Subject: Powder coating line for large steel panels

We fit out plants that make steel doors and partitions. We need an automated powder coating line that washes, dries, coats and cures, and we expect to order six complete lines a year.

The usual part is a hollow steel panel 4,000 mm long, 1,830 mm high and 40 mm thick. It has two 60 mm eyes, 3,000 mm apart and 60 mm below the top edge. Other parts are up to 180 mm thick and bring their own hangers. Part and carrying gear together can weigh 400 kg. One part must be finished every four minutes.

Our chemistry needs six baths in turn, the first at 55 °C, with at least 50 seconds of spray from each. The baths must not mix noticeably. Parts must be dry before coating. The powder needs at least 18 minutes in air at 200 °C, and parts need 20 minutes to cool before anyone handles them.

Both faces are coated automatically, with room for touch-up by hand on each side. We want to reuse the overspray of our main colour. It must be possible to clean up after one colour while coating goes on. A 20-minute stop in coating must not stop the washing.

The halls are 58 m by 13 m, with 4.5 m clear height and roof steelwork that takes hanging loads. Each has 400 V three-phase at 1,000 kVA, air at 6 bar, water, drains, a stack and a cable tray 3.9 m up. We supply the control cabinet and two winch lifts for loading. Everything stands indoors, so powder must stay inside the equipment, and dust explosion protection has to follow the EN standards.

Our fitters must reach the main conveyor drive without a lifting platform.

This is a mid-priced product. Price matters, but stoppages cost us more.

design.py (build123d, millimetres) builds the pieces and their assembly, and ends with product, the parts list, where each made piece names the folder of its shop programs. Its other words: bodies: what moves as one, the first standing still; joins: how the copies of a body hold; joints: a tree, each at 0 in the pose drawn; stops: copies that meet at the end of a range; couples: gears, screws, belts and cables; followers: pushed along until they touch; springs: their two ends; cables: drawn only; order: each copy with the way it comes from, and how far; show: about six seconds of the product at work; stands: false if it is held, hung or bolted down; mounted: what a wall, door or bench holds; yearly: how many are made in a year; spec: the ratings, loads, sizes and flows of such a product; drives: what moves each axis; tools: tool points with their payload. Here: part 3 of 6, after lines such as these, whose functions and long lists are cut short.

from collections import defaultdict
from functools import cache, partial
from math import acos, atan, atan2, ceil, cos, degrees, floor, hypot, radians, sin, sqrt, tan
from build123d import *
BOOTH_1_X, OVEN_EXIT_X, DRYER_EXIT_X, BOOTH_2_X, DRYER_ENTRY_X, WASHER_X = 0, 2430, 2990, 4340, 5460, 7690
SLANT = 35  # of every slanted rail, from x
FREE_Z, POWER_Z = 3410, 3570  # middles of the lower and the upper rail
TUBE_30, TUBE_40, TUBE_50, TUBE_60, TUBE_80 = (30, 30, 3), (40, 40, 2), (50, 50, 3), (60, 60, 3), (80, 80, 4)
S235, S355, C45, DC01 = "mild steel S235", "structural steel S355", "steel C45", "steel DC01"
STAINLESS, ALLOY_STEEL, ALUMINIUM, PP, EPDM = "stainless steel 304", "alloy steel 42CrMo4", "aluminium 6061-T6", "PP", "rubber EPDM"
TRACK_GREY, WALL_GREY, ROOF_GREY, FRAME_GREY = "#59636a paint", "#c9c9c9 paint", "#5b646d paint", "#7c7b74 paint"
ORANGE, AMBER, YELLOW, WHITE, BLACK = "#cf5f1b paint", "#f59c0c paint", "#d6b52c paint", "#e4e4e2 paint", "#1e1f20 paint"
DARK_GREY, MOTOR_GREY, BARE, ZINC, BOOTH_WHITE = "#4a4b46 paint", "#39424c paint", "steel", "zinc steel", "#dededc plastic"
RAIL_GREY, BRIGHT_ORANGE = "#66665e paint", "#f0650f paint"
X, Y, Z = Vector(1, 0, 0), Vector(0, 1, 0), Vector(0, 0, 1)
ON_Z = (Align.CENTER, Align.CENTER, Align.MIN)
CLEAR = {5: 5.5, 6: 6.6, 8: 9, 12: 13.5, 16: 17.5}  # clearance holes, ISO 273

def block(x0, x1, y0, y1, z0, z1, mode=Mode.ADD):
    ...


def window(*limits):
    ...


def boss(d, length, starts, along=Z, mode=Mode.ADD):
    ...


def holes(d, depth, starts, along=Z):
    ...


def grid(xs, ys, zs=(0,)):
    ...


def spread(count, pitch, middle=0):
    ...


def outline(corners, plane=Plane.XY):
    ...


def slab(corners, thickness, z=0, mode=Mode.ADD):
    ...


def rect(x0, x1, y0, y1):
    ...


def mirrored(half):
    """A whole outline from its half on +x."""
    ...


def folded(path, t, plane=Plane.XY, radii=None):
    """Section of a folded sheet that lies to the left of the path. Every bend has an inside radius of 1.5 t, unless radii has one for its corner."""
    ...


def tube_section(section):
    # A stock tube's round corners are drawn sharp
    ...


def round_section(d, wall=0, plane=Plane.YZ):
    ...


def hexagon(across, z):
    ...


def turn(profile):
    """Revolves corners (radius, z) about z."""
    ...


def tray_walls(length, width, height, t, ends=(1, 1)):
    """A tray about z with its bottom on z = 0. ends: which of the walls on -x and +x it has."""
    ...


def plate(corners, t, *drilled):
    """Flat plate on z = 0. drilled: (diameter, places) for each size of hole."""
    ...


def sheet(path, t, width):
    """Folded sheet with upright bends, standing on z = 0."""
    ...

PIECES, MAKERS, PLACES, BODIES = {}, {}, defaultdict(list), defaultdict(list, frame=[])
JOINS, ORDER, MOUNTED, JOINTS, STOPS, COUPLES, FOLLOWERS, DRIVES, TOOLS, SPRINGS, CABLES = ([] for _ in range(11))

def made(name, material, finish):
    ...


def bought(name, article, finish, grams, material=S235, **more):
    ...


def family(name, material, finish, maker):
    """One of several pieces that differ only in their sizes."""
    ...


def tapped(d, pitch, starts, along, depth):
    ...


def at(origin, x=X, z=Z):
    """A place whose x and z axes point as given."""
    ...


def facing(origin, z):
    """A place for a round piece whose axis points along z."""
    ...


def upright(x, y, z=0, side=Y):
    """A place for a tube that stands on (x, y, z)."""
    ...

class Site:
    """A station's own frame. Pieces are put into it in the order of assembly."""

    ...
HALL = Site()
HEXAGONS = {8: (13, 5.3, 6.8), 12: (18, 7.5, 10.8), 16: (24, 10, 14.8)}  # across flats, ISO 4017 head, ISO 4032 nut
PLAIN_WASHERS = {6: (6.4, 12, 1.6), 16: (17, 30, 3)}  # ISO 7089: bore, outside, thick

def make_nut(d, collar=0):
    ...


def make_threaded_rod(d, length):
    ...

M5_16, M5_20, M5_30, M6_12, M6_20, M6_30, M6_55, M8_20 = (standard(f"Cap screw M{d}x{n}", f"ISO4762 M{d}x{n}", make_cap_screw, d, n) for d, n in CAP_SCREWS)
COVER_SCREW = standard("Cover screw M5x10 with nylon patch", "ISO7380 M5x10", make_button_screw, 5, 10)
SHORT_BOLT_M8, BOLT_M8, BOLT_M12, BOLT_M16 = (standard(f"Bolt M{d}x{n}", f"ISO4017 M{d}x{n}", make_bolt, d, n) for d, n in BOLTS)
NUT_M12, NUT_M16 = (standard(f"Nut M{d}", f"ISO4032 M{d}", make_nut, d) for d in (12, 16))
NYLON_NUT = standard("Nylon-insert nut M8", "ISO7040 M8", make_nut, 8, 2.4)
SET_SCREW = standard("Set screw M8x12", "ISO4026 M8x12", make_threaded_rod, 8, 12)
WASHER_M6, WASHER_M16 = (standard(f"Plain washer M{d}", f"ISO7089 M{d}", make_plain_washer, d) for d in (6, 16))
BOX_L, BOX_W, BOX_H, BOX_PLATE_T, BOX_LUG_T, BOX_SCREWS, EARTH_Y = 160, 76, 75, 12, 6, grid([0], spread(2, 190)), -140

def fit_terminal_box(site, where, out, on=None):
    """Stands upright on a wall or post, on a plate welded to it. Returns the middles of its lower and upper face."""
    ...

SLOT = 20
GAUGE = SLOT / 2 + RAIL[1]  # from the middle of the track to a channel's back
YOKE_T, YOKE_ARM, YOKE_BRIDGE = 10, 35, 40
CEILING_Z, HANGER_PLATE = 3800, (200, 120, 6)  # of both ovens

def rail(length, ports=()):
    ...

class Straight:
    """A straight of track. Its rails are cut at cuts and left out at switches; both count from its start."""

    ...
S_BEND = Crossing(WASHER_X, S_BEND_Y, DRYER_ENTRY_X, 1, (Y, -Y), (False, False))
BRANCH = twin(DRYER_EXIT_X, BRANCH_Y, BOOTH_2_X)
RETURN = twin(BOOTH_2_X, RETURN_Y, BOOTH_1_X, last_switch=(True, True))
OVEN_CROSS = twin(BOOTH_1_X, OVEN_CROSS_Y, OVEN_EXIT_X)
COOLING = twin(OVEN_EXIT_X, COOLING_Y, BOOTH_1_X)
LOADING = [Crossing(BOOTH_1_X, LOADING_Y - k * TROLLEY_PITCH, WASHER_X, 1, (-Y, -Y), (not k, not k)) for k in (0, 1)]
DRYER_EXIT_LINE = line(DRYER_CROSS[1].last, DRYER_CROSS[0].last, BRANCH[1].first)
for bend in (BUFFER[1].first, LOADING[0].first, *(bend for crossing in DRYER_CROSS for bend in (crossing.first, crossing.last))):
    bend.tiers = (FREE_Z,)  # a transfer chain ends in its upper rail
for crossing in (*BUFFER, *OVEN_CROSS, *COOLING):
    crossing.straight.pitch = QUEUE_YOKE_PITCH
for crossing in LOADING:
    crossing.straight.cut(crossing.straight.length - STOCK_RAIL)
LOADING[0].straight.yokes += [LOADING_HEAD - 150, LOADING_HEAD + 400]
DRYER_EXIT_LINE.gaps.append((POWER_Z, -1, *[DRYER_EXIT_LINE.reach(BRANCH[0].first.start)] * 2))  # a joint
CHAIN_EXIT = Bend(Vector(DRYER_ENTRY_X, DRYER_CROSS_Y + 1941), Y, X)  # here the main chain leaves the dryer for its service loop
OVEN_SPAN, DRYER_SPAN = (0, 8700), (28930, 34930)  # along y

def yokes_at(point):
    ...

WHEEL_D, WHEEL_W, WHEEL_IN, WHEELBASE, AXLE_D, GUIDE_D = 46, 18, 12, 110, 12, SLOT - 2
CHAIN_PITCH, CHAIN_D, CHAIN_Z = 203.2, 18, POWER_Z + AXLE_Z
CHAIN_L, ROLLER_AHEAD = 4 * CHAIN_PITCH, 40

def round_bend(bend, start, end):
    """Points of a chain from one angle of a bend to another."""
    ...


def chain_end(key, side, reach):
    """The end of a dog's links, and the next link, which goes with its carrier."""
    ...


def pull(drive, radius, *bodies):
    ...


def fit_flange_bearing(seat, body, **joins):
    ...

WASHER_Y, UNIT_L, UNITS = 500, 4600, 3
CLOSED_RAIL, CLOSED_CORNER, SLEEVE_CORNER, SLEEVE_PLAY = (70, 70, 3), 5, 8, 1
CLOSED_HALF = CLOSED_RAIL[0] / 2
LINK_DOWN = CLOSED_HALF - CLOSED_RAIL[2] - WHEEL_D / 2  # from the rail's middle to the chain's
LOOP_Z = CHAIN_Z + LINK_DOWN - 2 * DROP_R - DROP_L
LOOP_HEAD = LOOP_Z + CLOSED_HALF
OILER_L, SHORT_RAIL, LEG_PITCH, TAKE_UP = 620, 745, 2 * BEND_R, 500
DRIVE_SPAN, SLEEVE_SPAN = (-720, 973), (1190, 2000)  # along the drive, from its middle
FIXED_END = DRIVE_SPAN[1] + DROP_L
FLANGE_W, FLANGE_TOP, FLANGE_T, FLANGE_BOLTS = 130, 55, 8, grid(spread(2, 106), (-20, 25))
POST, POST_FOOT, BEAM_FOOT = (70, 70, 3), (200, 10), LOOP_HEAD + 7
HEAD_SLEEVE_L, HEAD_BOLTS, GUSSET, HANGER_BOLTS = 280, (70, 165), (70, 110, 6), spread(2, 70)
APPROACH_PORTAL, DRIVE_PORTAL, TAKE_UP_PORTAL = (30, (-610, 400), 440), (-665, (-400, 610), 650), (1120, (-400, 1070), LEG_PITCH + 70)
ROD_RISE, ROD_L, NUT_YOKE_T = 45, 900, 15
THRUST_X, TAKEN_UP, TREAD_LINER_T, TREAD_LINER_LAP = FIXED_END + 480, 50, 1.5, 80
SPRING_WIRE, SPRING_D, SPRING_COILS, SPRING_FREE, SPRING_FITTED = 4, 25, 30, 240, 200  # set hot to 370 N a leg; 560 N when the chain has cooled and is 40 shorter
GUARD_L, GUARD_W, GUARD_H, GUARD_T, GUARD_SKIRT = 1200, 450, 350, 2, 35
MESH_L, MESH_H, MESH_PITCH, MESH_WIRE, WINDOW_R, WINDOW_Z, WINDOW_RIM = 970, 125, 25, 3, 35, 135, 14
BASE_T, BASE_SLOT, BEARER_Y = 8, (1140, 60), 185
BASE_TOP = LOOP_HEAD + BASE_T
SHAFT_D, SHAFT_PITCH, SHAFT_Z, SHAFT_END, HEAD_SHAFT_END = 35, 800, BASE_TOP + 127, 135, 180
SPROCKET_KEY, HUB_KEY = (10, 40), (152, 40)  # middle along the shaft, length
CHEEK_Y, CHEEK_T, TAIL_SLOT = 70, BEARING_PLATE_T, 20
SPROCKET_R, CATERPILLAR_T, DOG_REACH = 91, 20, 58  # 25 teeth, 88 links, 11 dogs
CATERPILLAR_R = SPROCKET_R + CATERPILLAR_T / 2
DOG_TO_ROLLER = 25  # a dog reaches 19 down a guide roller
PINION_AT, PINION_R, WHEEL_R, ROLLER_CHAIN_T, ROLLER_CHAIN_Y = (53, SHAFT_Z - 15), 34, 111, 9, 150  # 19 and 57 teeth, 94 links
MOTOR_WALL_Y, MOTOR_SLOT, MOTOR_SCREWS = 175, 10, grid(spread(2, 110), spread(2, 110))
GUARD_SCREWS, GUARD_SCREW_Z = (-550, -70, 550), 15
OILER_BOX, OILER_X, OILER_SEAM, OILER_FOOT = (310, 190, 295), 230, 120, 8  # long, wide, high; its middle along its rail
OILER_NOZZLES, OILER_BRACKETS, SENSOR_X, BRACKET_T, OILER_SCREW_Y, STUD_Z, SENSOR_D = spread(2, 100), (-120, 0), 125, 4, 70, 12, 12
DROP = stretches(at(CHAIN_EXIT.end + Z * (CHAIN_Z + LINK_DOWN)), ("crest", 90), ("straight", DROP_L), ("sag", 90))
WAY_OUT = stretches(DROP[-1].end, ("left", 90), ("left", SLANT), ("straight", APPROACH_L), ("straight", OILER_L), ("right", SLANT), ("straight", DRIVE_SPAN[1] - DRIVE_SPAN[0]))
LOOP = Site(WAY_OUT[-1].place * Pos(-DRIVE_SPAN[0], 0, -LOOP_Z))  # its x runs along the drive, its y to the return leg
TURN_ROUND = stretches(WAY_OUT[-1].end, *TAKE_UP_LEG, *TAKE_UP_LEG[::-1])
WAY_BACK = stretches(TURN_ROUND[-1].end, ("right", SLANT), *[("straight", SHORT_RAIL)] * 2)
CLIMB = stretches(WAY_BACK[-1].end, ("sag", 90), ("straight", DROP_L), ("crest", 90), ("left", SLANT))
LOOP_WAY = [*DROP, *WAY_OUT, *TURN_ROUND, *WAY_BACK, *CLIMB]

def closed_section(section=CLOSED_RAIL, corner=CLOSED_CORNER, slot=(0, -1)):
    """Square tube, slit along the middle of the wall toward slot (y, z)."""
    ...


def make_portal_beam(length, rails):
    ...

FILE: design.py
@bought("Window mesh", "welded wire mesh 25 x 3, cut to size", AMBER, 700)
def make_window_mesh():
    columns, rows = MESH_L // MESH_PITCH + 2, MESH_H // MESH_PITCH + 1
    with BuildPart() as part:
        Box(columns * MESH_PITCH + MESH_WIRE, rows * MESH_PITCH + MESH_WIRE, MESH_WIRE, align=ON_Z)
        with GridLocations(MESH_PITCH, MESH_PITCH, columns, rows):
            Box(MESH_PITCH - MESH_WIRE, MESH_PITCH - MESH_WIRE, 3 * MESH_WIRE, mode=Mode.SUBTRACT)
    return part.part


@made("Window rim", DC01, AMBER)
def make_window_rim():
    with BuildPart() as part:
        with BuildSketch():
            RectangleRounded(MESH_L + 2 * WINDOW_RIM, MESH_H + 2 * WINDOW_RIM, WINDOW_R + WINDOW_RIM)
            RectangleRounded(MESH_L, MESH_H, WINDOW_R, mode=Mode.SUBTRACT)
        extrude(amount=3)
    return part.part


OILER_SCREWS = grid(OILER_BRACKETS, spread(2, 2 * OILER_SCREW_Y)) + [(SENSOR_X, -OILER_SCREW_Y, 0)]
OILER_GLANDS = grid([OILER_BOX[0] / 2 - 2], (-70, -40, -10), [60])


@bought("Lubricator", "chain lubricator 24 V with 10 l tank, pump and two nozzles", "#85898c paint", 14000, threads=tapped(6, 1, OILER_SCREWS, Z, 12))
def make_lubricator():
    """The tank stands on the pump's housing; its top rises to the filler at one end."""
    length, width, high = OILER_BOX
    back, front = spread(2, length)
    with BuildPart() as part:
        block(back + 2, front - 2, *spread(2, width - 4), 0, OILER_SEAM)
        extrude(outline([(back, OILER_SEAM), (front, OILER_SEAM), (front, high - 25), (back + 85, high - 25), (back + 30, high), (back, high)], Plane.XZ), amount=width / 2, both=True)
        block(back - 8, back + 2, 58, 88, 25, 95)  # level glass
        block(back, back + 2, -50, 35, 20, 105)  # service cover
        boss(9, 4, grid([back + 2], spread(2, 100), [112]), -X)  # the heads of the tank's screws
        boss(18, 20, OILER_GLANDS, X)
        boss(SENSOR_D, OILER_FOOT + 8, grid(OILER_NOZZLES, [0]), -Z)
        holes(6, 12, OILER_SCREWS)
    return part.part


def oiler_bracket(foot, d, z):
    """An angle on the rail's side toward +y, under the lubricator. The origin is the rail's middle."""
    top = CLOSED_HALF + OILER_FOOT
    with BuildPart() as part:
        extrude(folded([(OILER_SCREW_Y + 12, top), (CLOSED_HALF, top), (CLOSED_HALF, foot)], BRACKET_T, Plane.YZ), amount=22, both=True)
        holes(CLEAR[6], BRACKET_T, [(0, OILER_SCREW_Y, top)], -Z)
        holes(d, BRACKET_T, [(0, CLOSED_HALF, z)], Y)
    return part.part


@made("Lubricator bracket", S235, DARK_GREY)
def make_lubricator_bracket():
    return oiler_bracket(STUD_Z - 14, CLEAR[8], STUD_Z)


@made("Sensor bracket", S235, ZINC)
def make_sensor_bracket():
    return oiler_bracket(-20, SENSOR_D, 0)  # tapped M12 x 1


@bought("Weld stud", "weld stud ISO 13918 PT M8 x 16", BARE, 6, threads=[{"male": True, "d": 8, "pitch": 1.25, "from": (0, 0, 0), "to": (0, 0, -16)}])
def make_weld_stud():
    return make_threaded_rod(8, 16)


@bought("Link sensor", "inductive proximity switch M12 x 1, 24 V, 4 mm range, with lock nut", "stainless steel", 30, STAINLESS,
        threads=[{"male": True, "d": SENSOR_D, "pitch": 1, "from": (0, 0, 0), "to": (0, 0, -6)}])
def make_link_sensor():
    """Sees each wheel pass, and fires the nozzles."""
    with BuildPart() as part:
        boss(SENSOR_D, 40, [(0, 0, -6)])
        extrude(hexagon(17, 0), amount=4)
    return part.part


@made("Take-up sleeve", S235, RAIL_GREY)
def make_take_up_sleeve():
    with BuildPart() as part:
        extrude(closed_section(TUBE_80, SLEEVE_CORNER), amount=SLEEVE_SPAN[1] - SLEEVE_SPAN[0], dir=X)
    return part.part


@made("Tread liner", STAINLESS, "stainless steel")
def make_tread_liner():
    """Lies in the fixed rail and slides in the moving one; it carries the chain where the two part."""
    return plate(rect(-TREAD_LINER_LAP, TAKE_UP + TREAD_LINER_LAP, *spread(2, WHEEL_W)), TREAD_LINER_T)


@made("Take-up spring", "spring steel", "blackened steel")
def make_take_up_spring():
    with BuildPart() as part:
        turn(rect(SPRING_D / 2 - SPRING_WIRE, SPRING_D / 2, 0, SPRING_FITTED))
    return part.part


def rod_yoke(gauge, head, t, bore):
    wide, top = gauge + YOKE_ARM, ROD_RISE + 28
    return plate(mirrored([(gauge, head), (gauge, -CLOSED_RAIL[1]), (wide, -CLOSED_RAIL[1]), (wide, 25), (25, top)]), t, (bore, [(0, ROD_RISE, 0)]))


@made("Thrust yoke", S235, DARK_GREY)
def make_thrust_yoke():
    return rod_yoke(TUBE_80[0] / 2, TUBE_80[1] / 2 - CLOSED_HALF + SLEEVE_PLAY, YOKE_T, 16.2)


@made("Nut yoke", S235, DARK_GREY)
def make_nut_yoke():
    return rod_yoke(CLOSED_HALF, 0, NUT_YOKE_T, CLEAR[16])


TAKE_UP_SET = f"lead screw M16 x {ROD_L} with its weld nut"


@bought("Take-up screw", TAKE_UP_SET, ZINC, 930, threads=[{"male": True, "d": 16, "pitch": 2, "from": (0, 0, 0), "to": (0, 0, -ROD_L)}])
def make_take_up_screw():
    return make_threaded_rod(16, ROD_L)


@bought("Take-up nut", TAKE_UP_SET, BARE, 40)
def make_take_up_nut():
    return make_nut(16)


def erect_portal(rail, portal, rails=(0,)):
    """rail: a site on the floor under the rail that it carries. Returns the places of its hangers, and its posts."""
    x, post_ys, end = portal
    site, half, posts = rail.within(Pos(x, 0, 0)), TUBE_80[0] / 2, []
    start, middle = post_ys[0] - half, BEAM_FOOT + half
    for y in post_ys:
        foot = site.put("Post foot", Pos(0, y, 0), mounted=True)
        posts.append(site.put("Post", upright(0, y, POST_FOOT[1], X), weld=[foot]))
    bench = site.aside()
    near = min(start, end, key=abs)
    name = family(f"Portal beam {end - start:.0f}", S235, DARK_GREY, partial(make_portal_beam, end - start, [abs(y - near) for y in rails]))
    beam = bench.put(name, at((0, near, middle), Y * -near))
    for y, out in ((start, -Y), (end, Y)):
        bench.put("Portal cap", at((0, y, middle), X, out), out, weld=[beam])
    for y in post_ys:
        sleeve = bench.put("Head sleeve", upright(0, y, BEAM_FOOT - HEAD_SLEEVE_L, X), -Z, weld=[beam])
        for side in (1, -1):
            if start < y + side * (half + GUSSET[0]) < end:
                bench.put("Gusset", at((8 - half - side * GUSSET[2] / 2, y + side * half, BEAM_FOOT), Y * side, X * side), -Z, weld=[beam, sleeve])
    site.fit(bench, f"portal head {len(PLACES['Post']) // 2}", Z, 400)
    site.bolts(BOLT_M8, NYLON_NUT, grid([-half], post_ys, [BEAM_FOOT - down for down in HEAD_BOLTS]), -X, TUBE_80[0], 120)  # snug only: the beam lies on the posts, and the bolts are pins
    return [site.place * at((half, y, LOOP_Z), Y, X) for y in rails], posts


def across(place, s=0):
    """The place of a flange so far on from a place on the rail."""
    return place * at((s, 0, 0), Y, X)


def hang_section(bench, label, hangers=()):
    """Sections are lifted up to their portals."""
    HALL.fit(bench, label, -Z, 150)
    for place in hangers:
        HALL.within(place).bolts(BOLT_M8, NYLON_NUT, grid(HANGER_BOLTS, [BEAM_FOOT + TUBE_80[1] / 2 - LOOP_Z], [-TUBE_80[0]]), -Z, TUBE_80[0] + FLANGE_T, 120)


def fit_section(*rails, piece=None, flanges="Rail flange", hangers=()):
    """Rails that are butt-welded in the shop, with a flange at each end."""
    bench, laid = HALL.aside(), []
    for stretch in rails:
        laid.append(stretch.lay(bench, piece, way=Site(stretch.place).way(X), weld=laid[-1:]))
    for name, place, on in [(flanges, across(rails[0].place), laid[0]), (flanges, across(rails[-1].end, -FLANGE_T), laid[-1]), *(("Rail hanger", place, laid[-1]) for place in hangers)]:
        bench.within(place).put(name, way=Y, weld=[on])
    hang_section(bench, f"section {LOOP_WAY.index(rails[0]) + 1}", hangers)


def bolt_flanges(place):
    HALL.within(across(place, -FLANGE_T)).bolts(SHORT_BOLT_M8, NYLON_NUT, FLANGE_BOLTS, -Z, 2 * FLANGE_T, path=[Z * -40, Y * -400])

def lay_port_rails():
    """The twin channels that pass the dryer's walls are swung or slid in through them."""
    bent = []
    for inner in (True, False):
        bent.append(CHAIN_EXIT.lay(HALL, POWER_Z, inner, X))
        ORDER[-1]["turn"] = {"at": CHAIN_EXIT.centre, "axis": -Z, "angle": CHAIN_EXIT.angle}
    HALL.put("Port flange", across(DROP[0].place, -FLANGE_T), weld=bent)
    run = Straight(DRYER_EXIT_LINE.start, Vector(DRYER_EXIT_X, CLIMB[-1].end.position.Y))
    straight = [HALL.put(rail(floor(run.length)), at(run.start + X * (-hand * GAUGE) + Z * POWER_Z, Y, X * hand), Y, run.length) for hand in (1, -1)]
    HALL.put("Port flange", across(CLIMB[-1].end), weld=straight)
    JOINS.extend([copy, held, "weld"] for rails, point in ((bent, CHAIN_EXIT.start), (straight, run.start)) for copy in rails for held in yokes_at(point))


def fit_lubricator(stretch):
    """Returns the ends of its glands."""
    site, foot = HALL.within(stretch.place * Pos(OILER_X, 0, 0)), CLOSED_HALF + OILER_FOOT
    for x, side, _ in grid(OILER_BRACKETS, (1, -1)):
        site.put("Weld stud", facing((x, side * CLOSED_HALF, STUD_Z), Y * -side), Y * side, weld=[stretch.copy])
        site.put("Lubricator bracket", at((x, 0, 0), X * side), Y * side)
        site.screws(NYLON_NUT, [(x, side * (CLOSED_HALF + BRACKET_T), STUD_Z)], Y * side)
    site.put("Lubricator", Pos(0, 0, foot))
    site.put("Sensor bracket", at((SENSOR_X, 0, 0), -X), -Y)
    site.screws(M6_12, [(x, y, foot - BRACKET_T) for x, y, _ in OILER_SCREWS], -Z)
    site.screws("Link sensor", [(SENSOR_X, -CLOSED_HALF - BRACKET_T, 0)], -Y)
    glands = [Vector(gland) + X * 20 + Z * foot for gland in OILER_GLANDS]
    tail, turn_x = Vector(SENSOR_X, -CLOSED_HALF - BRACKET_T - 34, 0), glands[0].X + 40
    site.lead(4, tail, tail - Y * 35, (turn_x, tail.Y - 35, 0), (turn_x, glands[0].Y, glands[0].Z), glands[0], finish="white rubber")
    return [site.point(*gland) for gland in glands[1:]]


def thread_joints():
    """The joints are drawn in with the chain. Each of the caterpillar's lower dogs stands behind a guide roller."""
    first = sum(stretch.length for stretch in (*DROP, *WAY_OUT[:-1])) - DRIVE_SPAN[0] + DOG_TO_ROLLER - ROLLER_AHEAD + CHAIN_PITCH / 2
    s, points = first % CHAIN_PITCH, []
    for stretch in LOOP_WAY:
        while s < stretch.length:
            place, body, under = stretch.along(s), stretch.body, [stretch.copy]
            x, y, _ = (LOOP.place.inverse() * place).position
            beyond = abs(x - FIXED_END - TAKE_UP / 2) - TAKE_UP / 2 - TREAD_LINER_LAP  # the ends of the tread liners
            if beyond < 0:
                body, under = "frame", TREAD_LINERS[round(y / LEG_PITCH)]
            inward = stretch.toward * 0.5 if stretch.kind in ("left", "right") else Vector()
            site = HALL.within(place * Pos(inward + Z * (TREAD_LINER_T * (beyond < 0) - LINK_DOWN)), body)
            if site.way(Z).Z > 0.9999 and min(s, stretch.length - s, abs(beyond)) > 10:  # those that climb, or stand on a step in the tread, are left off
                site.put("Chain joint", way="threaded", rests=under)
            points.append((body, site.place.position, site.way(X)))
            s += CHAIN_PITCH
        s -= stretch.length
    return points


TREAD_LINERS = []


def build_take_up(hangers):
    body, sliding_end = "take-up", FIXED_END + TAKEN_UP + SHORT_RAIL
    stubs, moving = (TURN_ROUND[0], TURN_ROUND[-1]), TURN_ROUND[2:-2]
    for y, stub, place in zip((0, LEG_PITCH), stubs, hangers):
        bench = HALL.aside()
        leg = bench.within(LOOP.place * Pos(0, y, 0))
        stub.lay(bench)
        leg.put("Rail flange", across(Pos(DRIVE_SPAN[1], 0, LOOP_Z)), weld=[stub.copy])
        tread = LOOP_Z - CLOSED_HALF + CLOSED_RAIL[2]
        TREAD_LINERS.append([leg.put("Tread liner", Pos(FIXED_END, v, tread), X, weld=[stub.copy]) for v in spread(2, SLOT + WHEEL_W + 2)])
        sleeve = leg.put("Take-up sleeve", Pos(SLEEVE_SPAN[0], 0, LOOP_Z + SLEEVE_PLAY), X, 700, weld=[stub.copy])
        leg.put("Thrust yoke", at((THRUST_X, 0, LOOP_HEAD), Y, X), weld=[sleeve])
        bench.put("Rail hanger", place, weld=[stub.copy])
        hang_section(bench, f"sleeve {len(TREAD_LINERS)}", [place])
    bench, laid = Site(body=body, steps=[]), []
    for stretch in moving:
        laid.append(stretch.lay(bench, weld=laid[-1:]))
    nut_yokes = [bench.put("Nut yoke", LOOP.place * at((sliding_end + 5 - NUT_YOKE_T, y, LOOP_HEAD), Y, X), weld=rails) for y, rails in ((0, laid[:2]), (LEG_PITCH, laid[2:]))]
    LOOP.fit(bench, body, X, SHORT_RAIL)
    LOOP.joint(body, "slide", "frame", (FIXED_END + TAKEN_UP, 0, LOOP_Z), X, [-TAKEN_UP, TAKE_UP - TAKEN_UP])
    for k, y in enumerate((0, LEG_PITCH)):
        name = f"take-up rod {k + 1}"
        site, nut = LOOP.within(at((0, y, LOOP_HEAD + ROD_RISE), Y, X), name), HEXAGONS[16][2]
        seat = THRUST_X + YOKE_T
        spring = site.put("Take-up spring", Pos(0, 0, seat), Y)
        SPRINGS.append({"copy": spring, "from": ["frame", site.point(0, 0, seat)], "to": [name, site.point(0, 0, seat + SPRING_FITTED)]})
        site.put(WASHER_M16, Pos(0, 0, seat + SPRING_FITTED), Y)
        for j in (0, 1):  # the spring's seat and each end stop is a pair of nuts, jammed together
            site.put(NUT_M16, Pos(0, 0, seat + SPRING_FITTED + PLAIN_WASHERS[16][2] + j * nut), Y)
        rod = site.put("Take-up screw", Pos(0, 0, THRUST_X - 35 + ROD_L), Z, ROD_L + 20)
        runner = site.put("Take-up nut", Pos(0, 0, sliding_end + 5), None, body=body, weld=[nut_yokes[k]])
        for j in (1, 2):
            site.put(NUT_M16, Pos(0, 0, THRUST_X - 0.1 - j * nut), -Z, 50)
        end, _ = (site.put(NUT_M16, Pos(0, 0, sliding_end + 5 + j * nut + TAKE_UP - TAKEN_UP), Z) for j in (1, 2))
        site.joint(name, "hinge", "frame", (0, 0, THRUST_X), Z)
        # A spanner turns the two rods in turn, and they move the bend
        COUPLES.append({"follows": name, "drive": body, "ratio": -180, "between": [rod, runner], "unit": True})
    JOINTS[-3]["holds_by"] = [rod, runner]
    STOPS.append({"joint": body, "at": -TAKEN_UP, "between": [laid[0], stubs[0].copy]})
    STOPS.append({"joint": body, "at": TAKE_UP - TAKEN_UP, "between": [runner, end]})


def build_drive(rail):
    base = LOOP.put("Drive base", Pos(0, 0, LOOP_HEAD), weld=[rail])
    for y in spread(2, 2 * BEARER_Y):
        LOOP.put("Drive bearer", Pos(-GUARD_L / 2, y, LOOP_HEAD - TUBE_60[1] / 2), -Z, weld=[base])
    cheeks = [LOOP.put("Bearing cheek", at((0, y, BASE_TOP), X, -Y), weld=[base]) for y in (-CHEEK_Y, CHEEK_Y + CHEEK_T)]
    LOOP.put("Backing plate", Pos(0, 0, SHAFT_Z - SPROCKET_R + 1), travel=200, weld=cheeks)
    LOOP.put("Motor wall", at((PINION_AT[0], MOTOR_WALL_Y + CHEEK_T, PINION_AT[1]), X, -Y), weld=[base])
    lugs = grid(GUARD_SCREWS, (-1, 1))
    for x, side, _ in lugs:
        LOOP.put("Guard lug", at((x, side * (GUARD_W / 2 - GUARD_T), BASE_TOP + GUARD_SCREW_Z), X * side, Y * -side), weld=[base])
    wheels = {}
    for body, piece, x in (("conveyor", "Head shaft", SHAFT_PITCH / 2), ("tail shaft", "Tail shaft", -SHAFT_PITCH / 2)):
        site = LOOP.within(at((x, 0, SHAFT_Z), -Z, Y), body)
        bench = site.aside()
        axle = bench.put(piece)
        bench.put("Shaft key", Pos(0, 0, SPROCKET_KEY[0]), X, 20)
        wheels[body] = bench.put("Caterpillar sprocket", Pos(0, 0, 0), -Z, 200)
        bench.screws(SET_SCREW, [(-SHAFT_D / 2 + 0.01 - 12, 0, 28)], -X)
        site.fit(bench, body, -X, 200)
        for side in (1, -1):
            fit_flange_bearing(LOOP.within(at((x, side * (CHEEK_Y + CHEEK_T), SHAFT_Z), X, Y * side)), body, press=[axle])
        site.joint(body, "hinge", "frame", (0, 0, 0), Z)
    site = LOOP.within(at((SHAFT_PITCH / 2, 0, SHAFT_Z), -Z, Y), "conveyor")
    site.put("Shaft key", Pos(0, 0, HUB_KEY[0]), X, 20)
    hub = site.put("Slipping hub", Pos(0, 0, ROLLER_CHAIN_Y), Z, 60)
    site.screws(SET_SCREW, [(-SHAFT_D / 2 + 0.01 - 12, 0, ROLLER_CHAIN_Y + 18)], -X)
    site = LOOP.within(at((PINION_AT[0], MOTOR_WALL_Y + CHEEK_T, PINION_AT[1]), X, -Y))
    motor = site.put("Conveyor gearmotor", way=-Z)
    rotor = site.put("Conveyor motor shaft", way=None, body="conveyor motor")
    site.screws(M8_20, [(x, y, CHEEK_T) for x, y, _ in MOTOR_SCREWS], Z)
    along = MOTOR_WALL_Y + CHEEK_T - ROLLER_CHAIN_Y
    site = site.within(at((0, 0, along), X, -Z), "conveyor motor")
    pinion = site.put("Motor sprocket", way=-Z, travel=40)
    site.screws(SET_SCREW, [(-14.985 - 12, 0, 15)], -X)
    site.joint("conveyor motor", "hinge", "frame", (0, 0, 0), Z)
    chain = LOOP.put("Roller chain", at((0, ROLLER_CHAIN_Y, SHAFT_Z), X, -Y), "threaded")
    caterpillar = LOOP.put("Caterpillar", at((0, 0, SHAFT_Z), X, -Y), "threaded")
    bench = LOOP.aside()
    guard = bench.put("Guard", Pos(0, 0, BASE_TOP))
    bench.put("Window mesh", at((0, GUARD_T - GUARD_W / 2, BASE_TOP + WINDOW_Z), -X, Y), -Z, 300, weld=[guard])
    bench.put("Window rim", at((0, -GUARD_W / 2, BASE_TOP + WINDOW_Z), X, -Y), -Y, weld=[guard])
    for end in (1, -1):
        bench.put("Guard end", at((end * (GUARD_L / 2 - GUARD_T), 0, BASE_TOP), Y * end, X * end), X * end, weld=[guard])
    LOOP.fit(bench, "guard", Z, 600)
    for side in (1, -1):
        LOOP.screws(COVER_SCREW, grid(GUARD_SCREWS, [side * GUARD_W / 2], [BASE_TOP + GUARD_SCREW_Z]), Y * side)
    # 1440 rpm, 80:1 and 19:57 turn the head shaft at 6 rpm, and 25 teeth of 25.4 move the chain 63 mm a second. The hub slips at a pull of 2700 N
    DRIVES.append({"joint": "conveyor", "by": [motor, rotor], "rated": 275, "peak": 275, "speed": 36})
    pull("conveyor", -CATERPILLAR_R, *(f"{carrier} carrier{links}" for carrier in ("washer", "booth", "loading") for links in ("", " links")))
    COUPLES.append({"follows": "tail shaft", "drive": "conveyor", "between": [wheels["tail shaft"], wheels["conveyor"]], "belt": caterpillar})
    COUPLES.append({"follows": "conveyor motor", "drive": "conveyor", "between": [pinion, hub], "belt": chain})


def thread_chain(loop):
    """The main chain, from the washer's pusher links once round the line. loop: its points in the service loop."""

    def through(*crossings):
        return [point for c in crossings for point in round_bend(c.first, 0, c.first.angle) + round_bend(c.last, c.last.angle, 0)]

    driven = min(range(len(loop)), key=lambda k: (loop[k][1] - LOOP.point(SHAFT_PITCH / 2, 0, LOOP_Z)).length)
    loop[driven] = ("conveyor", *loop[driven][1:])
    loading, links = LOADING[1], lambda name: [*chain_end(f"{name} carrier", -1, CHAIN_L / 2), *chain_end(f"{name} carrier", 1, CHAIN_L / 2)]
    HALL.cable(CHAIN_D, "blackened steel", *links("washer")[2:], *through(S_BEND), *round_bend(CHAIN_EXIT, 0, CHAIN_EXIT.angle), *loop, *through(BRANCH[1]), *links("booth"),
               *through(RETURN[1], OVEN_CROSS[1], COOLING[1]), *round_bend(loading.first, 0, loading.first.angle), *links("loading"),
               *round_bend(loading.last, loading.last.angle, 0), *links("washer")[:2])


def build_service_loop():
    bend, turn_out, approach, oiled, turn_in, driven = WAY_OUT
    under = lambda stretch: Site(stretch.place * Pos(0, 0, -LOOP_Z))
    first, _ = erect_portal(under(approach), APPROACH_PORTAL)
    second, posts = erect_portal(LOOP, DRIVE_PORTAL)
    third, _ = erect_portal(LOOP, TAKE_UP_PORTAL, (0, LEG_PITCH))
    lay_port_rails()
    fit_section(*DROP)
    fit_section(bend)
    fit_section(turn_out, approach, hangers=first)
    fit_section(oiled, piece="Lubricator rail", flanges="Lubricator flange")
    fit_section(turn_in)
    fit_section(driven, piece="Drive rail", hangers=second)
    build_take_up(third)
    for stretch in WAY_BACK:
        fit_section(stretch)
    HALL.put("Rail hanger", across(WAY_BACK[-1].end, -100), mounted=True, weld=[WAY_BACK[-1].copy])  # the way back hangs from the hall's steelwork
    fit_section(*CLIMB)
    for place in (*(stretch.place for stretch in (DROP[0], *WAY_OUT, TURN_ROUND[0], *WAY_BACK, CLIMB[0]) if stretch is not approach), CLIMB[-1].end):
        bolt_flanges(place)
    thread_chain([*thread_joints(), ("frame", CLIMB[-1].end.position - Z * LINK_DOWN, -Y)])
    glands = fit_lubricator(oiled)
    build_drive(driven.copy)
    x, (_, y), end = DRIVE_PORTAL
    _, top = fit_terminal_box(LOOP, (x, y + POST[0] / 2, 950), Y, posts[1])
    over, hug = BEAM_FOOT + TUBE_80[1], x + TUBE_80[0] / 2 + 10  # the leads climb the post's back and lie on the beam
    LOOP.lead(12, top + X * 20, (x + 20, top.Y, 1100), (hug, y + 25, 1250), (hug, y + 25, PINION_AT[1]), (hug, 330, PINION_AT[1]), (PINION_AT[0] - 88, 330, PINION_AT[1]))
    for gland, k, finish in zip(glands, (0, 1), ("#e2571a plastic", "white rubber")):  # the lubricator's supply, and its level and count signals
        local, way, u = (LOOP.place.inverse() * Pos(gland)).position, X.rotate(Axis.Z, SLANT), x - 15 * k
        LOOP.lead(8, top - X * 20 * k, (x - 20 * k, top.Y, 1100), (hug, y + 40 + 10 * k, 1250), (hug, y + 40 + 10 * k, over + 20), (u, y - 60, over + 20), (u, -20 + 30 * k, over + 20), (x - 110, -40 + 30 * k, over + 20),
                  local + way * 300 - Z * 35, local + way * 70, local, finish=finish)


# ======================================================================================================================
# Washer: three chambers of two stages. A part stands in each chamber for 165 s, and is sprayed from one tank and then from the other,
# 55 s each with 27 s to drain. Both pumps feed the same sixteen risers, and only the drain of the tank at work is open, so the baths stay apart.
# The hall's water, drain and vent pipes come to the fittings on its back; the tanks are dosed through their open hatches
# ======================================================================================================================
WASHER = Site(Pos(WASHER_X, WASHER_Y, 0))
WASHER_POST_X, WASHER_RAIL_ZS, WASHER_T = 540, (660, 1985, 3140), 2
WASHER_FLOOR, WASHER_TOP, WASHER_SLOT, WASHER_OPENING, SILL_TOP = 680, 3160, 200, 640, 820
STAGE_L, WASHER_IN, WASHER_OUT = UNIT_L // 2, WASHER_POST_X - TUBE_40[0] // 2, WASHER_POST_X + TUBE_40[0] // 2
WASHER_FRAME = ("Washer tube", TUBE_40, STAINLESS, "#55534c paint")
TANK_XS, TANK_L, TANK_H, TANK_T, TANK_GAP = (-1010, 500), 2030, 375, 5, 20
TANK_LID_T, PUMP_FOOT, PUMP_OUTLET, HEADER = 6, 14, 180, (60, 60, 2)
TANK_W, TANK_TOP = TANK_XS[1] - TANK_XS[0], TANK_H + TANK_LID_T
PUMP_X, PUMP_Y, PUMP_AXIS, PUMP_SUCTION, PUMP_SCREWS = -790, 170, 120, 300, grid(spread(2, 240), spread(2, 150))  # y from the middle of a unit
FEED_D, FEED_WALL, FEED_R, DRAIN_D, DRAIN_Y, DRAIN_PAN_H = 54, 2, 110, 200, 900, 110  # for 640 l/min
GUTTER_W, GUTTER_R, PAN_FALL, FOOT_SOLE = 240, 20, 10, 70  # a pan's sides fall so many degrees to its gutter
HEADER_X, HEADER_Z, HEADER_L, RISER_D, RISER_L, RISERS = 470, 830, 1750, 25, 2000, spread(4, 520, 860)
RISER_MIDDLE = sum(RISERS) / len(RISERS)
HEADER_FOOT_Z = WASHER_FLOOR + (HEADER_X - GUTTER_W / 2) * tan(radians(PAN_FALL)) + WASHER_T / cos(radians(PAN_FALL))
NOZZLE_D, NOZZLE_ZS = 3, spread(8, 250, RISER_L / 2 + 50)
SCREEN, SCREEN_X, SCREEN_Y, SCREEN_WALL_T = (370, 10), -730, 440, 3  # wide, thick; it stands under the hatch
TANK_PORT_D, TANK_PORTS, TANK_HEATER_D, TANK_HEATER_Z = 48, ((-700, 330), (-400, 60), (700, 300)), 120, 120  # fill, drain, overflow: along the tank, and z
STEAM_PORT_D, STEAM_Z, JAMB_FLANGE, RISER_STAY_T = 250, 2700, 30, 3
STEEL_GREY, TANK_GREY, WET = "#b4b4b4 paint", "#6b6862 paint", "#23241f paint"


@made("Drain pan", STAINLESS, "stainless steel")
def make_drain_pan():
    """y runs from the pump's end of a stage."""
    half, length = WASHER_IN - 2, STAGE_L - WASHER_T / 2
    path = mirrored([(-half, DRAIN_PAN_H), (-half, (half - GUTTER_W / 2) * tan(radians(PAN_FALL))), (-GUTTER_W / 2, 0)])
    with BuildPart() as part:
        extrude(folded(path, WASHER_T, Plane.XZ, dict.fromkeys(path[2:4], GUTTER_R)), amount=length, dir=Y)
        holes(DRAIN_D, WASHER_T, [(0, DRAIN_Y, 0)])
        holes(FEED_D + 0.2, WASHER_T, [(0, PUMP_Y, 0)])  # the pipe is seal-welded in
    return part.part


@made("Drip strip", STAINLESS, "stainless steel")
def make_drip_strip():
    """Leads what runs down a side wall over the pan's edge.."""
    return sheet([(0, 0), (0, 150), (-45, 135)], WASHER_T, STAGE_L - TUBE_40[0] - 4)


def make_tank(heated):
    """Its back is toward -y."""
    with BuildPart() as part:
        tray_walls(TANK_L, TANK_W, TANK_H, TANK_T)  # its corners are welded shut
        holes(TANK_PORT_D - 8, TANK_T, [(x, -TANK_W / 2, z) for x, z in TANK_PORTS], Y)
        if heated:
            holes(TANK_HEATER_D, TANK_T, [(0, -TANK_W / 2, TANK_HEATER_Z)], Y)
    return part.part


@bought("Tank valve", "stainless ball valve DN40 with a weld-on collar", "stainless steel", 1500, STAINLESS)
def make_tank_valve():
    with BuildPart() as part:
        turn([(20, 0), (36, 0), (36, 6), (TANK_PORT_D / 2, 6), (TANK_PORT_D / 2, 30), (36, 35), (36, 85), (TANK_PORT_D / 2, 90), (TANK_PORT_D / 2, 120), (20, 120), (20, 80), (0, 80), (0, 40), (20, 40)])
        boss(16, 60, [(0, 0, 60)], Y)
        block(-10, 130, 56, 60, 50, 70)  # its lever, shut
    return part.part


@bought("Overflow", "stainless nipple DN40 with a weld-on collar", "stainless steel", 450, STAINLESS)
def make_overflow():
    with BuildPart() as part:
        turn([(20, 0), (36, 0), (36, 6), (TANK_PORT_D / 2, 6), (TANK_PORT_D / 2, 80), (20, 80)])
    return part.part


@bought("Tank heater", "immersion heater 400 V 36 kW on a weld-on flange, with thermostat, thermal cut-out and dry-run guard", "stainless steel", 19000, STAINLESS)
def make_tank_heater():
    with BuildPart() as part:
        turn([(0, 0), (90, 0), (90, 30), (70, 30), (70, 140), (0, 140)])
        boss(16, 1100, [X.rotate(Axis.Z, 60 * k) * 42 for k in range(6)], -Z)
    return part.part


@bought("Steam fan", "stainless duct fan 400 V 0.55 kW, 2000 m3/h, with weld-on spigot", "stainless steel", 14000, STAINLESS)
def make_steam_fan():
    with BuildPart() as part:
        turn([(0, 0), (STEAM_PORT_D / 2 + 4, 0), (STEAM_PORT_D / 2 + 4, 40), (190, 40), (190, 200), (70, 200), (70, 340), (0, 340)])
        boss(150, 250, [(100, 0, 120)], Y)
        holes(STEAM_PORT_D, 190, [(0, 0, 0)])
        holes(140, 250, [(100, 0, 120)], Y)
    return part.part


@made("Tank top", STAINLESS, TANK_GREY)
def make_tank_top():
    """y runs from the middle of a unit; the other stage takes it turned over."""
    with BuildPart() as part:
        block(*TANK_XS, TANK_GAP, TANK_GAP + TANK_L, *spread(2, TANK_LID_T))
        window(TANK_XS[0] + 70, -WASHER_OUT + 40, 380, TANK_GAP + TANK_L - 110, *spread(2, TANK_LID_T))
        window(-300, 300, DRAIN_Y - 400, DRAIN_Y + 400, *spread(2, TANK_LID_T))
        holes(80, TANK_LID_T, [(PUMP_X, PUMP_Y, -TANK_LID_T / 2)])
        holes(6, TANK_LID_T, [(PUMP_X + x, PUMP_Y + y, -TANK_LID_T / 2) for x, y, _ in PUMP_SCREWS])
    return part.part


@made("Screen wall", STAINLESS, "stainless steel")
def make_screen_wall():
    """Seal-welded across the tank, so that all that reaches the pump has passed the screen.."""
    half = TANK_W / 2 - TANK_T
    with BuildPart() as part:
        slab(mirrored([(half - 5, 0), (half, 5), (half, TANK_H - TANK_T)]), SCREEN_WALL_T, -SCREEN_WALL_T / 2)
        window(*spread(2, SCREEN[0] - 50, SCREEN_X - sum(TANK_XS) / 2), 30, TANK_H - 55, *spread(2, SCREEN_WALL_T))
    return part.part


@made("Screen guide", STAINLESS, "stainless steel")
def make_screen_guide():
    return sheet([(0, 0), (0, SCREEN[1] + 6), (-22, SCREEN[1] + 6)], WASHER_T, TANK_H - 2 * TANK_T)


@bought("Tank screen", "wedge-wire screen panel, 1 mm slots, with a grip", WET, 2200, STAINLESS)
def make_tank_screen():
    """Lifts out through the hatch."""
    wide, t = SCREEN
    with BuildPart() as part:
        block(*spread(2, wide), *spread(2, t), 0, TANK_H)
        window(*spread(2, wide - 50), *spread(2, t), 30, TANK_H - 55)  # its wires are left off
        window(-50, 50, *spread(2, t), TANK_H - 40, TANK_H - 12)
    return part.part


@bought("Washer pump", "stainless immersion pump 400 V, 3 kW, 650 l/min at 1.8 bar, with level switch and an air-worked outlet valve that stays open until the risers have run back", "#77787a paint", 32000, STAINLESS)
def make_washer_pump():
    with BuildPart() as part:
        block(-135, 135, -90, 90, 0, PUMP_FOOT)
        boss(250, 110, [(0, -55, 125)], Y)
        boss(170, 250, [(0, -125, 140)], Y)
        boss(FEED_D, PUMP_OUTLET, [(0, 0, PUMP_AXIS)], X)
        boss(76, PUMP_SUCTION, [(0, 0, 0)], -Z)
        holes(FEED_D - 2 * FEED_WALL, PUMP_OUTLET, [(0, 0, PUMP_AXIS)], X)
        holes(66, PUMP_SUCTION + PUMP_AXIS + 30, [(0, 0, -PUMP_SUCTION)])
        holes(CLEAR[6], PUMP_FOOT, PUMP_SCREWS)
    return part.part


@bought("Pipe coupling", "stainless pipe clamp coupling for 54 pipe with grip rings and EPDM sleeve, 16 bar", "stainless steel", 600, STAINLESS)
def make_pipe_coupling():
    # Its slit and its two screws are left off
    with BuildPart() as part:
        turn(rect(FEED_D / 2 - 0.02, FEED_D / 2 + 10, -38, 38))
    return part.part


FEED_RUN, FEED_RISE = -PUMP_X - PUMP_OUTLET, HEADER_Z - HEADER[1] / 2 - TANK_TOP - PUMP_AXIS


@made("Feed pipe", STAINLESS, "stainless steel")
def make_feed_pipe():
    with BuildPart() as part:
        with BuildLine():
            FilletPolyline((0, 0), (FEED_RUN, 0), (FEED_RUN, FEED_RISE), radius=FEED_R)
        sweep(round_section(FEED_D, FEED_WALL))
    return part.part


@made("Cross header", STAINLESS, "stainless steel")
def make_cross_header():
    side, _, wall = HEADER
    with BuildPart() as part:
        extrude(tube_section(HEADER), amount=HEADER_X + side / 2, both=True)
        holes(FEED_D - 2 * FEED_WALL, wall, [(0, 0, -side / 2)])
        holes(FEED_D - 2 * FEED_WALL, wall, grid(spread(2, 2 * HEADER_X), [side / 2]), -Y)
        holes(FEED_D - 2 * FEED_WALL, wall, [(0, -side / 2, 0)], Y)
    return part.part


DRAIN_VALVE = f"stainless butterfly valve DN{DRAIN_D} with weld-on collar and pneumatic quarter-turn actuator, 6 bar, 60 N m, with 24 V pilot valve and end sensors"
DISC_DOWN, VALVE_REACH = DRAIN_D / 2 + 5, 330


@bought("Drain valve", DRAIN_VALVE, "stainless steel", 9000, STAINLESS)
def make_drain_valve():
    """Its disc turns about x."""
    with BuildPart() as part:
        boss(DRAIN_D + 30, DISC_DOWN + 30, [(0, 0, -30)])
        block(DRAIN_D / 2, VALVE_REACH - 90, -25, 25, -25, 25)
        block(VALVE_REACH - 90, VALVE_REACH, -90, 90, -40, 40)
        holes(DRAIN_D, DISC_DOWN + 30, [(0, 0, -30)])
        holes(20, DRAIN_D + 80, [(-DRAIN_D / 2 - 10, 0, 0)], X)
    return part.part


@bought("Drain disc", DRAIN_VALVE, "stainless steel", 1800, STAINLESS)
def make_drain_disc():
    with BuildPart() as part:
        Cylinder(DRAIN_D / 2 - 0.1, 6)
        boss(19.96, DRAIN_D + 79.9, [(-DRAIN_D / 2 - 9.95, 0, 0)], X)
    return part.part


@made("Side header", STAINLESS, "stainless steel")
def make_side_header():
    with BuildPart() as part:
        extrude(tube_section(HEADER), amount=HEADER_L, dir=X)
        holes(RISER_D, HEADER[2], grid(RISERS, [0], [HEADER[1] / 2]), -Z)
    return part.part


@made("Header cap", STAINLESS, "stainless steel")
def make_header_cap():
    return plate(rect(*spread(2, HEADER[0] - 2), *spread(2, HEADER[0] - 2)), WASHER_T)


@made("Header foot", STAINLESS, "stainless steel")
def make_header_foot():
    """Its sole lies on the pan's slope.."""
    return sheet([(0, HEADER_Z - HEADER[1] / 2 - HEADER_FOOT_Z), (0, 0), (FOOT_SOLE, -FOOT_SOLE * tan(radians(PAN_FALL)))], RISER_STAY_T, HEADER[0])


@made("Riser stay", STAINLESS, "stainless steel")
def make_riser_stay():
    """Lies on the tunnel's middle rail and carries the four risers of one side.."""
    places = [y - RISER_MIDDLE for y in RISERS]
    with BuildPart() as part:
        block(HEADER_X, WASHER_POST_X, places[0] - 40, places[-1] + 40, 0, RISER_STAY_T)
        holes(RISER_D + 6.2, RISER_STAY_T, grid([HEADER_X], places))
    return part.part


@bought("Riser", "stainless spray riser 25 x 2000 with eight clip-on nozzles, 5 l/min each", "stainless steel", 2600, STAINLESS)
def make_riser():
    with BuildPart() as part:
        boss(RISER_D + 6, RISER_L, [(0, 0, 0)])
        with Locations(*grid([RISER_D], [0], NOZZLE_ZS)):
            Box(40, 20, 20)
        holes(NOZZLE_D, RISER_D + 20, grid([0], [0], NOZZLE_ZS), X)
        holes(RISER_D - 4, RISER_L - 10, [(0, 0, 0)])
    return part.part


def set_tank(middle, hand):
    """hand: 1 for the stage that lies toward +y of its unit's middle, -1 for the other."""
    site = WASHER.within(Pos(0, middle, 0))
    bench = site.aside()
    heated, centre = not PLACES["Tank top"], hand * (TANK_GAP + TANK_L / 2)  # the first stage degreases
    tank = bench.put(family("Heated tank" if heated else "Tank", STAINLESS, TANK_GREY, lambda: make_tank(heated)), at((sum(TANK_XS) / 2, centre, 0), Y), mounted=True)
    wall = bench.put("Screen wall", at((sum(TANK_XS) / 2, hand * (SCREEN_Y - SCREEN_WALL_T / 2), TANK_T), X, -Y), Z, TANK_H, weld=[tank])
    for side in (1, -1):
        start = (SCREEN_X + side * (SCREEN[0] / 2 + 4), hand * SCREEN_Y, TANK_T if side == hand else TANK_H - TANK_T)
        bench.put("Screen guide", at(start, X * side, Z * side * hand), Z, TANK_H, weld=[wall])
    for name, (y, z) in zip(("Tank valve", "Tank valve", "Overflow", "Tank heater"), (*TANK_PORTS, *[(0, TANK_HEATER_Z)] * heated)):
        bench.put(name, at((TANK_XS[1], centre + y, z), Y, X), X, 1150, weld=[tank])
    bench.put("Tank top", at((0, 0, TANK_H + TANK_LID_T / 2), X, Z * hand), weld=[tank])
    bench.put("Tank screen", Pos(SCREEN_X, hand * (SCREEN_Y + SCREEN[1] / 2), TANK_T), Z, TANK_H + 10, rests=[tank])
    site.fit(bench, f"tank {len(PLACES['Tank top'])}", -X, TANK_W)
    pump = site.put("Washer pump", Pos(PUMP_X, hand * PUMP_Y, TANK_TOP), Z, 320)
    site.screws(M6_20, [(PUMP_X + x, hand * PUMP_Y + y, TANK_TOP + PUMP_FOOT) for x, y, _ in PUMP_SCREWS], Z, 25)
    outlet = (-FEED_RUN, hand * PUMP_Y, TANK_TOP + PUMP_AXIS)
    coupling = site.put("Pipe coupling", facing(outlet, X), X, clamp=[pump])
    return site.put("Feed pipe", at(outlet, X, -Y), X, clamp=[coupling])


def build_stage(middle, hand, feed, cross_tubes):
    """One half of a chamber. Returns its pan, its risers on each side, and its cross header."""
    stage = WASHER.within(Pos(0, middle, 0) * Rot(0, 0, 90 - 90 * hand))
    pan = stage.put("Drain pan", Pos(0, 0, WASHER_FLOOR), Z, 155, weld=[*cross_tubes, feed])
    bench, risers = stage.aside(), {}
    cross = bench.put("Cross header", Pos(0, PUMP_Y, HEADER_Z))
    start = PUMP_Y + HEADER[0] / 2
    for side in (1, -1):
        header = bench.put("Side header", at((side * HEADER_X, start, HEADER_Z), Y), Y, weld=[cross])
        bench.put("Header cap", at((side * (HEADER_X + HEADER[0] / 2), PUMP_Y, HEADER_Z), Y, X * side), X * side, weld=[cross])
        bench.put("Header cap", at((side * HEADER_X, start + HEADER_L, HEADER_Z), X, Y), Y, weld=[header])
        risers[side * hand] = [bench.put("Riser", at((side * HEADER_X, start + y, HEADER_Z + HEADER[1] / 2), X * -side), weld=[header]) for y in RISERS]
        for y in spread(2, HEADER_L - 100, start + HEADER_L / 2):
            bench.put("Header foot", at((side * HEADER_X, y - side * HEADER[0] / 2, HEADER_FOOT_Z), X * -side, Y * side), -Z, weld=[header, pan])
    stage.fit(bench, f"spray frame {len(PLACES['Drain pan'])}", Z, 60)
    JOINS.append([cross, feed, "weld"])
    name, site = f"drain {len(PLACES['Drain pan'])}", WASHER.within(Pos(0, middle + hand * DRAIN_Y, WASHER_FLOOR - DISC_DOWN))
    pair = [site.put("Drain valve", way=[Z * -50, X * 700], weld=[pan]), site.put("Drain disc", way=None, body=name)]
    site.joint(name, "hinge", "frame", (0, 0, 0), X, [0, 90])
    DRIVES.append({"joint": name, "by": pair, "rated": 60, "peak": 60, "speed": 90})
    return pan, risers, cross


@made("Washer jamb", STAINLESS, TANK_GREY)
def make_washer_jamb():
    """One flange stiffens its free edge, the other is welded to the frame."""
    edge = WASHER_OPENING / 2
    return sheet([(edge, JAMB_FLANGE), (edge, -WASHER_T / 2), (WASHER_IN, -WASHER_T / 2), (WASHER_IN, TUBE_40[0] / 2)], WASHER_T, WASHER_TOP - SILL_TOP)


@made("Washer sill", STAINLESS, TANK_GREY)
def make_washer_sill():
    """Closes the ends of two pans."""
    return plate(rect(-WASHER_IN, WASHER_IN, 0, SILL_TOP - WASHER_FLOOR), WASHER_T)

def build_washer():
    half, stations = TUBE_40[0] / 2, [k * STAGE_L for k in range(2 * UNITS + 1)]
    stages = [(middle, hand) for middle in stations[1::2] for hand in (-1, 1)]
    feeds = [set_tank(*stage) for stage in stages]
    posts = {(side, y): WASHER.strut(WASHER_FRAME, (side * WASHER_POST_X, y, 0), (side * WASHER_POST_X, y, WASHER_TOP), mounted=True) for side in (1, -1) for y in stations[::2]}
    bays = [(side, y, z) for side in (1, -1) for y in stations[:-1:2] for z in WASHER_RAIL_ZS]
    lay = lambda side, y, z: WASHER.strut(WASHER_FRAME, (side * WASHER_POST_X, y + half, z), (side * WASHER_POST_X, y + UNIT_L - half, z), X * side, weld=[posts[side, y], posts[side, y + UNIT_L]])
    rails = {bay: lay(*bay) for bay in bays if bay[2] == WASHER_RAIL_ZS[0]}
    at_side = lambda side, y: posts.get((side, y)) or rails[side, y - STAGE_L, WASHER_RAIL_ZS[0]]
    crosses = [WASHER.strut(WASHER_FRAME, (-WASHER_IN, y, WASHER_RAIL_ZS[0]), (WASHER_IN, y, WASHER_RAIL_ZS[0]), weld=[at_side(1, y), at_side(-1, y)]) for y in stations]
    pans, risers, headers = zip(*[build_stage(*stage, feeds[k], crosses[k : k + 2]) for k, stage in enumerate(stages)])
    for k, middle in enumerate(stations[1::2]):
        a, b = grid([0], spread(2, 2 * PUMP_Y - HEADER[0], middle), [HEADER_Z])
        WASHER.strut(("Header link", HEADER, STAINLESS, "stainless steel"), a, b, weld=headers[2 * k : 2 * k + 2])
        JOINS.append([*pans[2 * k : 2 * k + 2], "weld"])
    jambs = {}
    for k, (y, cross) in enumerate(zip(stations, crosses)):
        parts = y % UNIT_L == 0  # a sill parts each chamber's floor from the next
        sills = [WASHER.put("Washer sill", at((0, y + WASHER_T / 2, WASHER_FLOOR), X, -Y), Z, 125, weld=[cross, *pans[max(k - 1, 0) : k + 1]])] if parts else []
        for side in (1, -1):
            up = side * (-1 if y == stations[-1] else 1)  # the flanges point into the tunnel
            jambs[side, y] = WASHER.put("Washer jamb", at((0, y, SILL_TOP if up > 0 else WASHER_TOP), X * side, Z * up), Z, 200, weld=[*sills, *[at_side(side, y)] * parts])
    for side, y, _ in grid((1, -1), stations[:-1]):
        place = at((side * (WASHER_OUT - 2 * WASHER_T), y + STAGE_L / 2 + side * (STAGE_L / 2 - half - 2), WASHER_FLOOR), X * side, Y * -side)
        WASHER.put("Drip strip", place, X * side, weld=[rails[side, y - y % UNIT_L, WASHER_RAIL_ZS[0]]])
    rails.update({bay: lay(*bay) for bay in bays if bay not in rails})
    JOINS.extend([jambs[side, y + STAGE_L], rails[side, y, z], "weld"] for side, y, z in bays if z > SILL_TOP)
    for (middle, hand), rows in zip(stages, risers):
        for side, row in rows.items():
            place = at((0, middle + hand * (PUMP_Y + HEADER[0] / 2 + RISER_MIDDLE), WASHER_RAIL_ZS[1] + half), X * side)
            WASHER.put("Riser stay", place, X * side, weld=[rails[side, middle - STAGE_L, WASHER_RAIL_ZS[1]], *row])
    for side in (1, -1):
        x = side * (WASHER_OUT - WASHER_T)
        for y in stations[:-1:2]:
            for label, low, high in zip(("Lower side", "Upper side"), WASHER_RAIL_ZS, WASHER_RAIL_ZS[1:]):
                ends = [(x, y + half), (x, y + UNIT_L - half)][::side]
                vents = [(x, y + STAGE_L, STEAM_Z, STEAM_PORT_D)] * (side > 0 and high > STEAM_Z)
                panel = WASHER.wall((label, WASHER_T, STAINLESS, STEEL_GREY), *ends, low + half, high - half, ports=vents, weld=[rails[side, y, low], rails[side, y, high]])
                if vents:
                    WASHER.put("Steam fan", at(vents[0][:3], Y, X), X, weld=[panel])
            roof = family("Washer roof", STAINLESS, "#8b8f93 paint", lambda: plate(rect(WASHER_SLOT / 2, WASHER_OUT - 5, *spread(2, UNIT_L)), WASHER_T))
            WASHER.put(roof, at((0, y + STAGE_L, WASHER_TOP), X * side), X * side, 500, weld=[rails[side, y, WASHER_RAIL_ZS[2]], *(jambs[side, y + k * STAGE_L] for k in range(3))])
    for y in stations[2::2]:  # each unit has a box for its two pumps, its two drains and its fan
        foot, top = fit_terminal_box(WASHER, (WASHER_OUT, y, 1400), X, posts[1, y])
        for hand in (1, -1):
            x, v = foot.X + 10 * hand, y - STAGE_L + hand * PUMP_Y + 100
            WASHER.lead(10, (x, y, foot.Z), (x, y, 560), (x, v, 560), (PUMP_X + 60, v, 560))
            x, v, z = foot.X + 25 * hand, y - STAGE_L + hand * DRAIN_Y, WASHER_FLOOR - DISC_DOWN + 10 + 10 * hand
            WASHER.lead(8, (x, y, foot.Z), (x, y, z), (x, v, z), (VALVE_REACH, v, z))
        WASHER.lead(8, top, (top.X, y, STEAM_Z), (top.X, y - STAGE_L + 190, STEAM_Z))
    foot, _ = fit_terminal_box(WASHER, (WASHER_OUT, 0, 1400), X, posts[1, 0])  # and the heater has its own
    WASHER.lead(20, foot, (foot.X, 0, TANK_HEATER_Z + 50), (foot.X, STAGE_L - TANK_GAP - TANK_L / 2 - 50, TANK_HEATER_Z + 50))


# ======================================================================================================================
# Ovens: a welded frame with a cold skin, filled with rock wool. The hot box of floor, liners and ceiling hangs in it, free to grow
# ======================================================================================================================
OVEN_WALL, SKIN_T, PAN_T, ROOF_T, PAN_Z, OVEN_FLOOR_Z, BAND_Z, OVEN_TOP = 240, 2, 4, 2, 650, 800, 3710, 4080
VESTIBULE, OVEN_POST_IN, LINER_FOOT = 540, 50, 10  # half the outer width of a vestibule
ROOF_BEAM = ("Roof beam", (60, 180, 5), S235, WALL_GREY)  # these carry the track and five loaded beams to the posts
FRAME_TOP = CEILING_Z + PAN_T + TUBE_60[1] + ROOF_BEAM[1][1]
# Each wall runs from one opening to the next, with the chamber on its left
CURING_WEST = [(-VESTIBULE, OVEN_SPAN[1]), (-VESTIBULE, 2845), (OVEN_EXIT_X - VESTIBULE, 1005), (OVEN_EXIT_X - VESTIBULE, OVEN_SPAN[0])]
CURING_WALLS = [CURING_WEST, [(OVEN_EXIT_X - x, sum(OVEN_SPAN) - y) for x, y in CURING_WEST]]
DRYER_NOTCH = DRYER_SPAN[0] + 550
DRYER_WALLS = [[(DRYER_ENTRY_X + VESTIBULE, y) for y in DRYER_SPAN] + [(DRYER_EXIT_X - VESTIBULE, y) for y in reversed(DRYER_SPAN)],
               [(DRYER_EXIT_X + VESTIBULE, DRYER_SPAN[0]), (DRYER_EXIT_X + VESTIBULE, DRYER_NOTCH), (DRYER_ENTRY_X - VESTIBULE, DRYER_NOTCH), (DRYER_ENTRY_X - VESTIBULE, DRYER_SPAN[0])]]
PLUG_D, PLUG_Z, PLUG_PLATE, PLUG_FLANGE, PLUG_SCREWS, RAIL_PORT_D = 420, 2700, (540, 10), 12, grid(spread(2, 460), spread(2, 460)), 220
PLENUM, HANGER_BEAM_L, CROSS_HANGER_L, WOOL_DENSITY = (2400, 900, 160), 5720, FRAME_TOP, 0.00006
HEATER_BOX, HEATER_BOX_LUGS, BOX_Z = (600, 800, 250), spread(2, 626), 1400
EAVES_W, CEILING_GAP, STIRRUP_T, STIRRUP_ARM, STIRRUP_PLAY = 190, 20, 12, 25, 10
LINER_PORT_PLAY = 20  # a liner's ports are so much wider than the skin's, for the hot box to grow
SILHOUETTE_IN, SILHOUETTE_GAP, HEATER_BANK_Z, FLUE_L = 450, 300, 2170, 850
CURTAIN, CURTAIN_IN, CURTAIN_PORT_D, CURTAIN_MOTOR = (140, 160, 2850), 570, 130, 380  # an air curtain stands behind each silhouette
# Heat in kW, oven at 200 C and dryer at 130 C: two openings 300 wide, whose curtains hold back two thirds of the spill, 73 and 40; exhaust 98 and 73;
# chain 39 and 24; carriers and water 40 and 34; walls 8 and 5. That is 258 of the oven's 400, and 176 of the dryer's 300
WALL_STUD, STUD_PITCH, FAN_STUDS = ("Wall stud", (40, 40, 1.5), S235, WALL_GREY), 750, spread(2, 500)  # behind skins and liners, and under both edges of each fan's plate
CONTROL_D, CONTROL_FOOT, CONTROL_NOSE = 8, 50, 90
CONTROL_SCREWS = [(CONTROL_FOOT, y, BOX_LUG_T) for _, y, _ in BOX_SCREWS]
OVEN_TUBE, HOT_GREY = ("Oven tube", (60, 60, 4), S235, WALL_GREY), "#2c2d2a paint"
# The loose cover strips over the gaps round the hot box, which grows 2 mm a metre, are left off
# Skins, liners and roofs are drawn whole; the shop butt-welds them from strips and grinds the seams flush
SKIN, LINER, FASCIA = ("Oven skin", SKIN_T, DC01, WALL_GREY), ("Oven liner", SKIN_T, DC01, HOT_GREY), ("Fascia", SKIN_T, DC01, "#4b5055 paint")


def sides(path, t, closed=False):
    """Ends of the flat sheets that stand to the left of a path. At a square corner the one along y butts on the other; at the others they meet edge to edge."""
    points = [Vector(*p) for p in path]
    ways = [(b - a).normalized() for a, b in zip(points, points[1:] + points[:1] * closed)]

    def cut_back(before, after):
        swing = degrees(atan2(before.cross(after).Z, before.dot(after)))
        butts = {90: (0, t), -90: (-t, 0)}.get(round(swing))
        return butts[:: 1 if abs(before.X) > 0.5 else -1] if butts else [max(0, t * tan(radians(swing / 2)))] * 2

    for k, way in enumerate(ways):
        start = cut_back(ways[k - 1], way)[1] if k or closed else 0
        end = cut_back(way, ways[(k + 1) % len(ways)])[0] if k < len(ways) - 1 or closed else 0
        yield tuple(points[k] + way * start)[:2], tuple(points[(k + 1) % len(points)] - way * end)[:2]
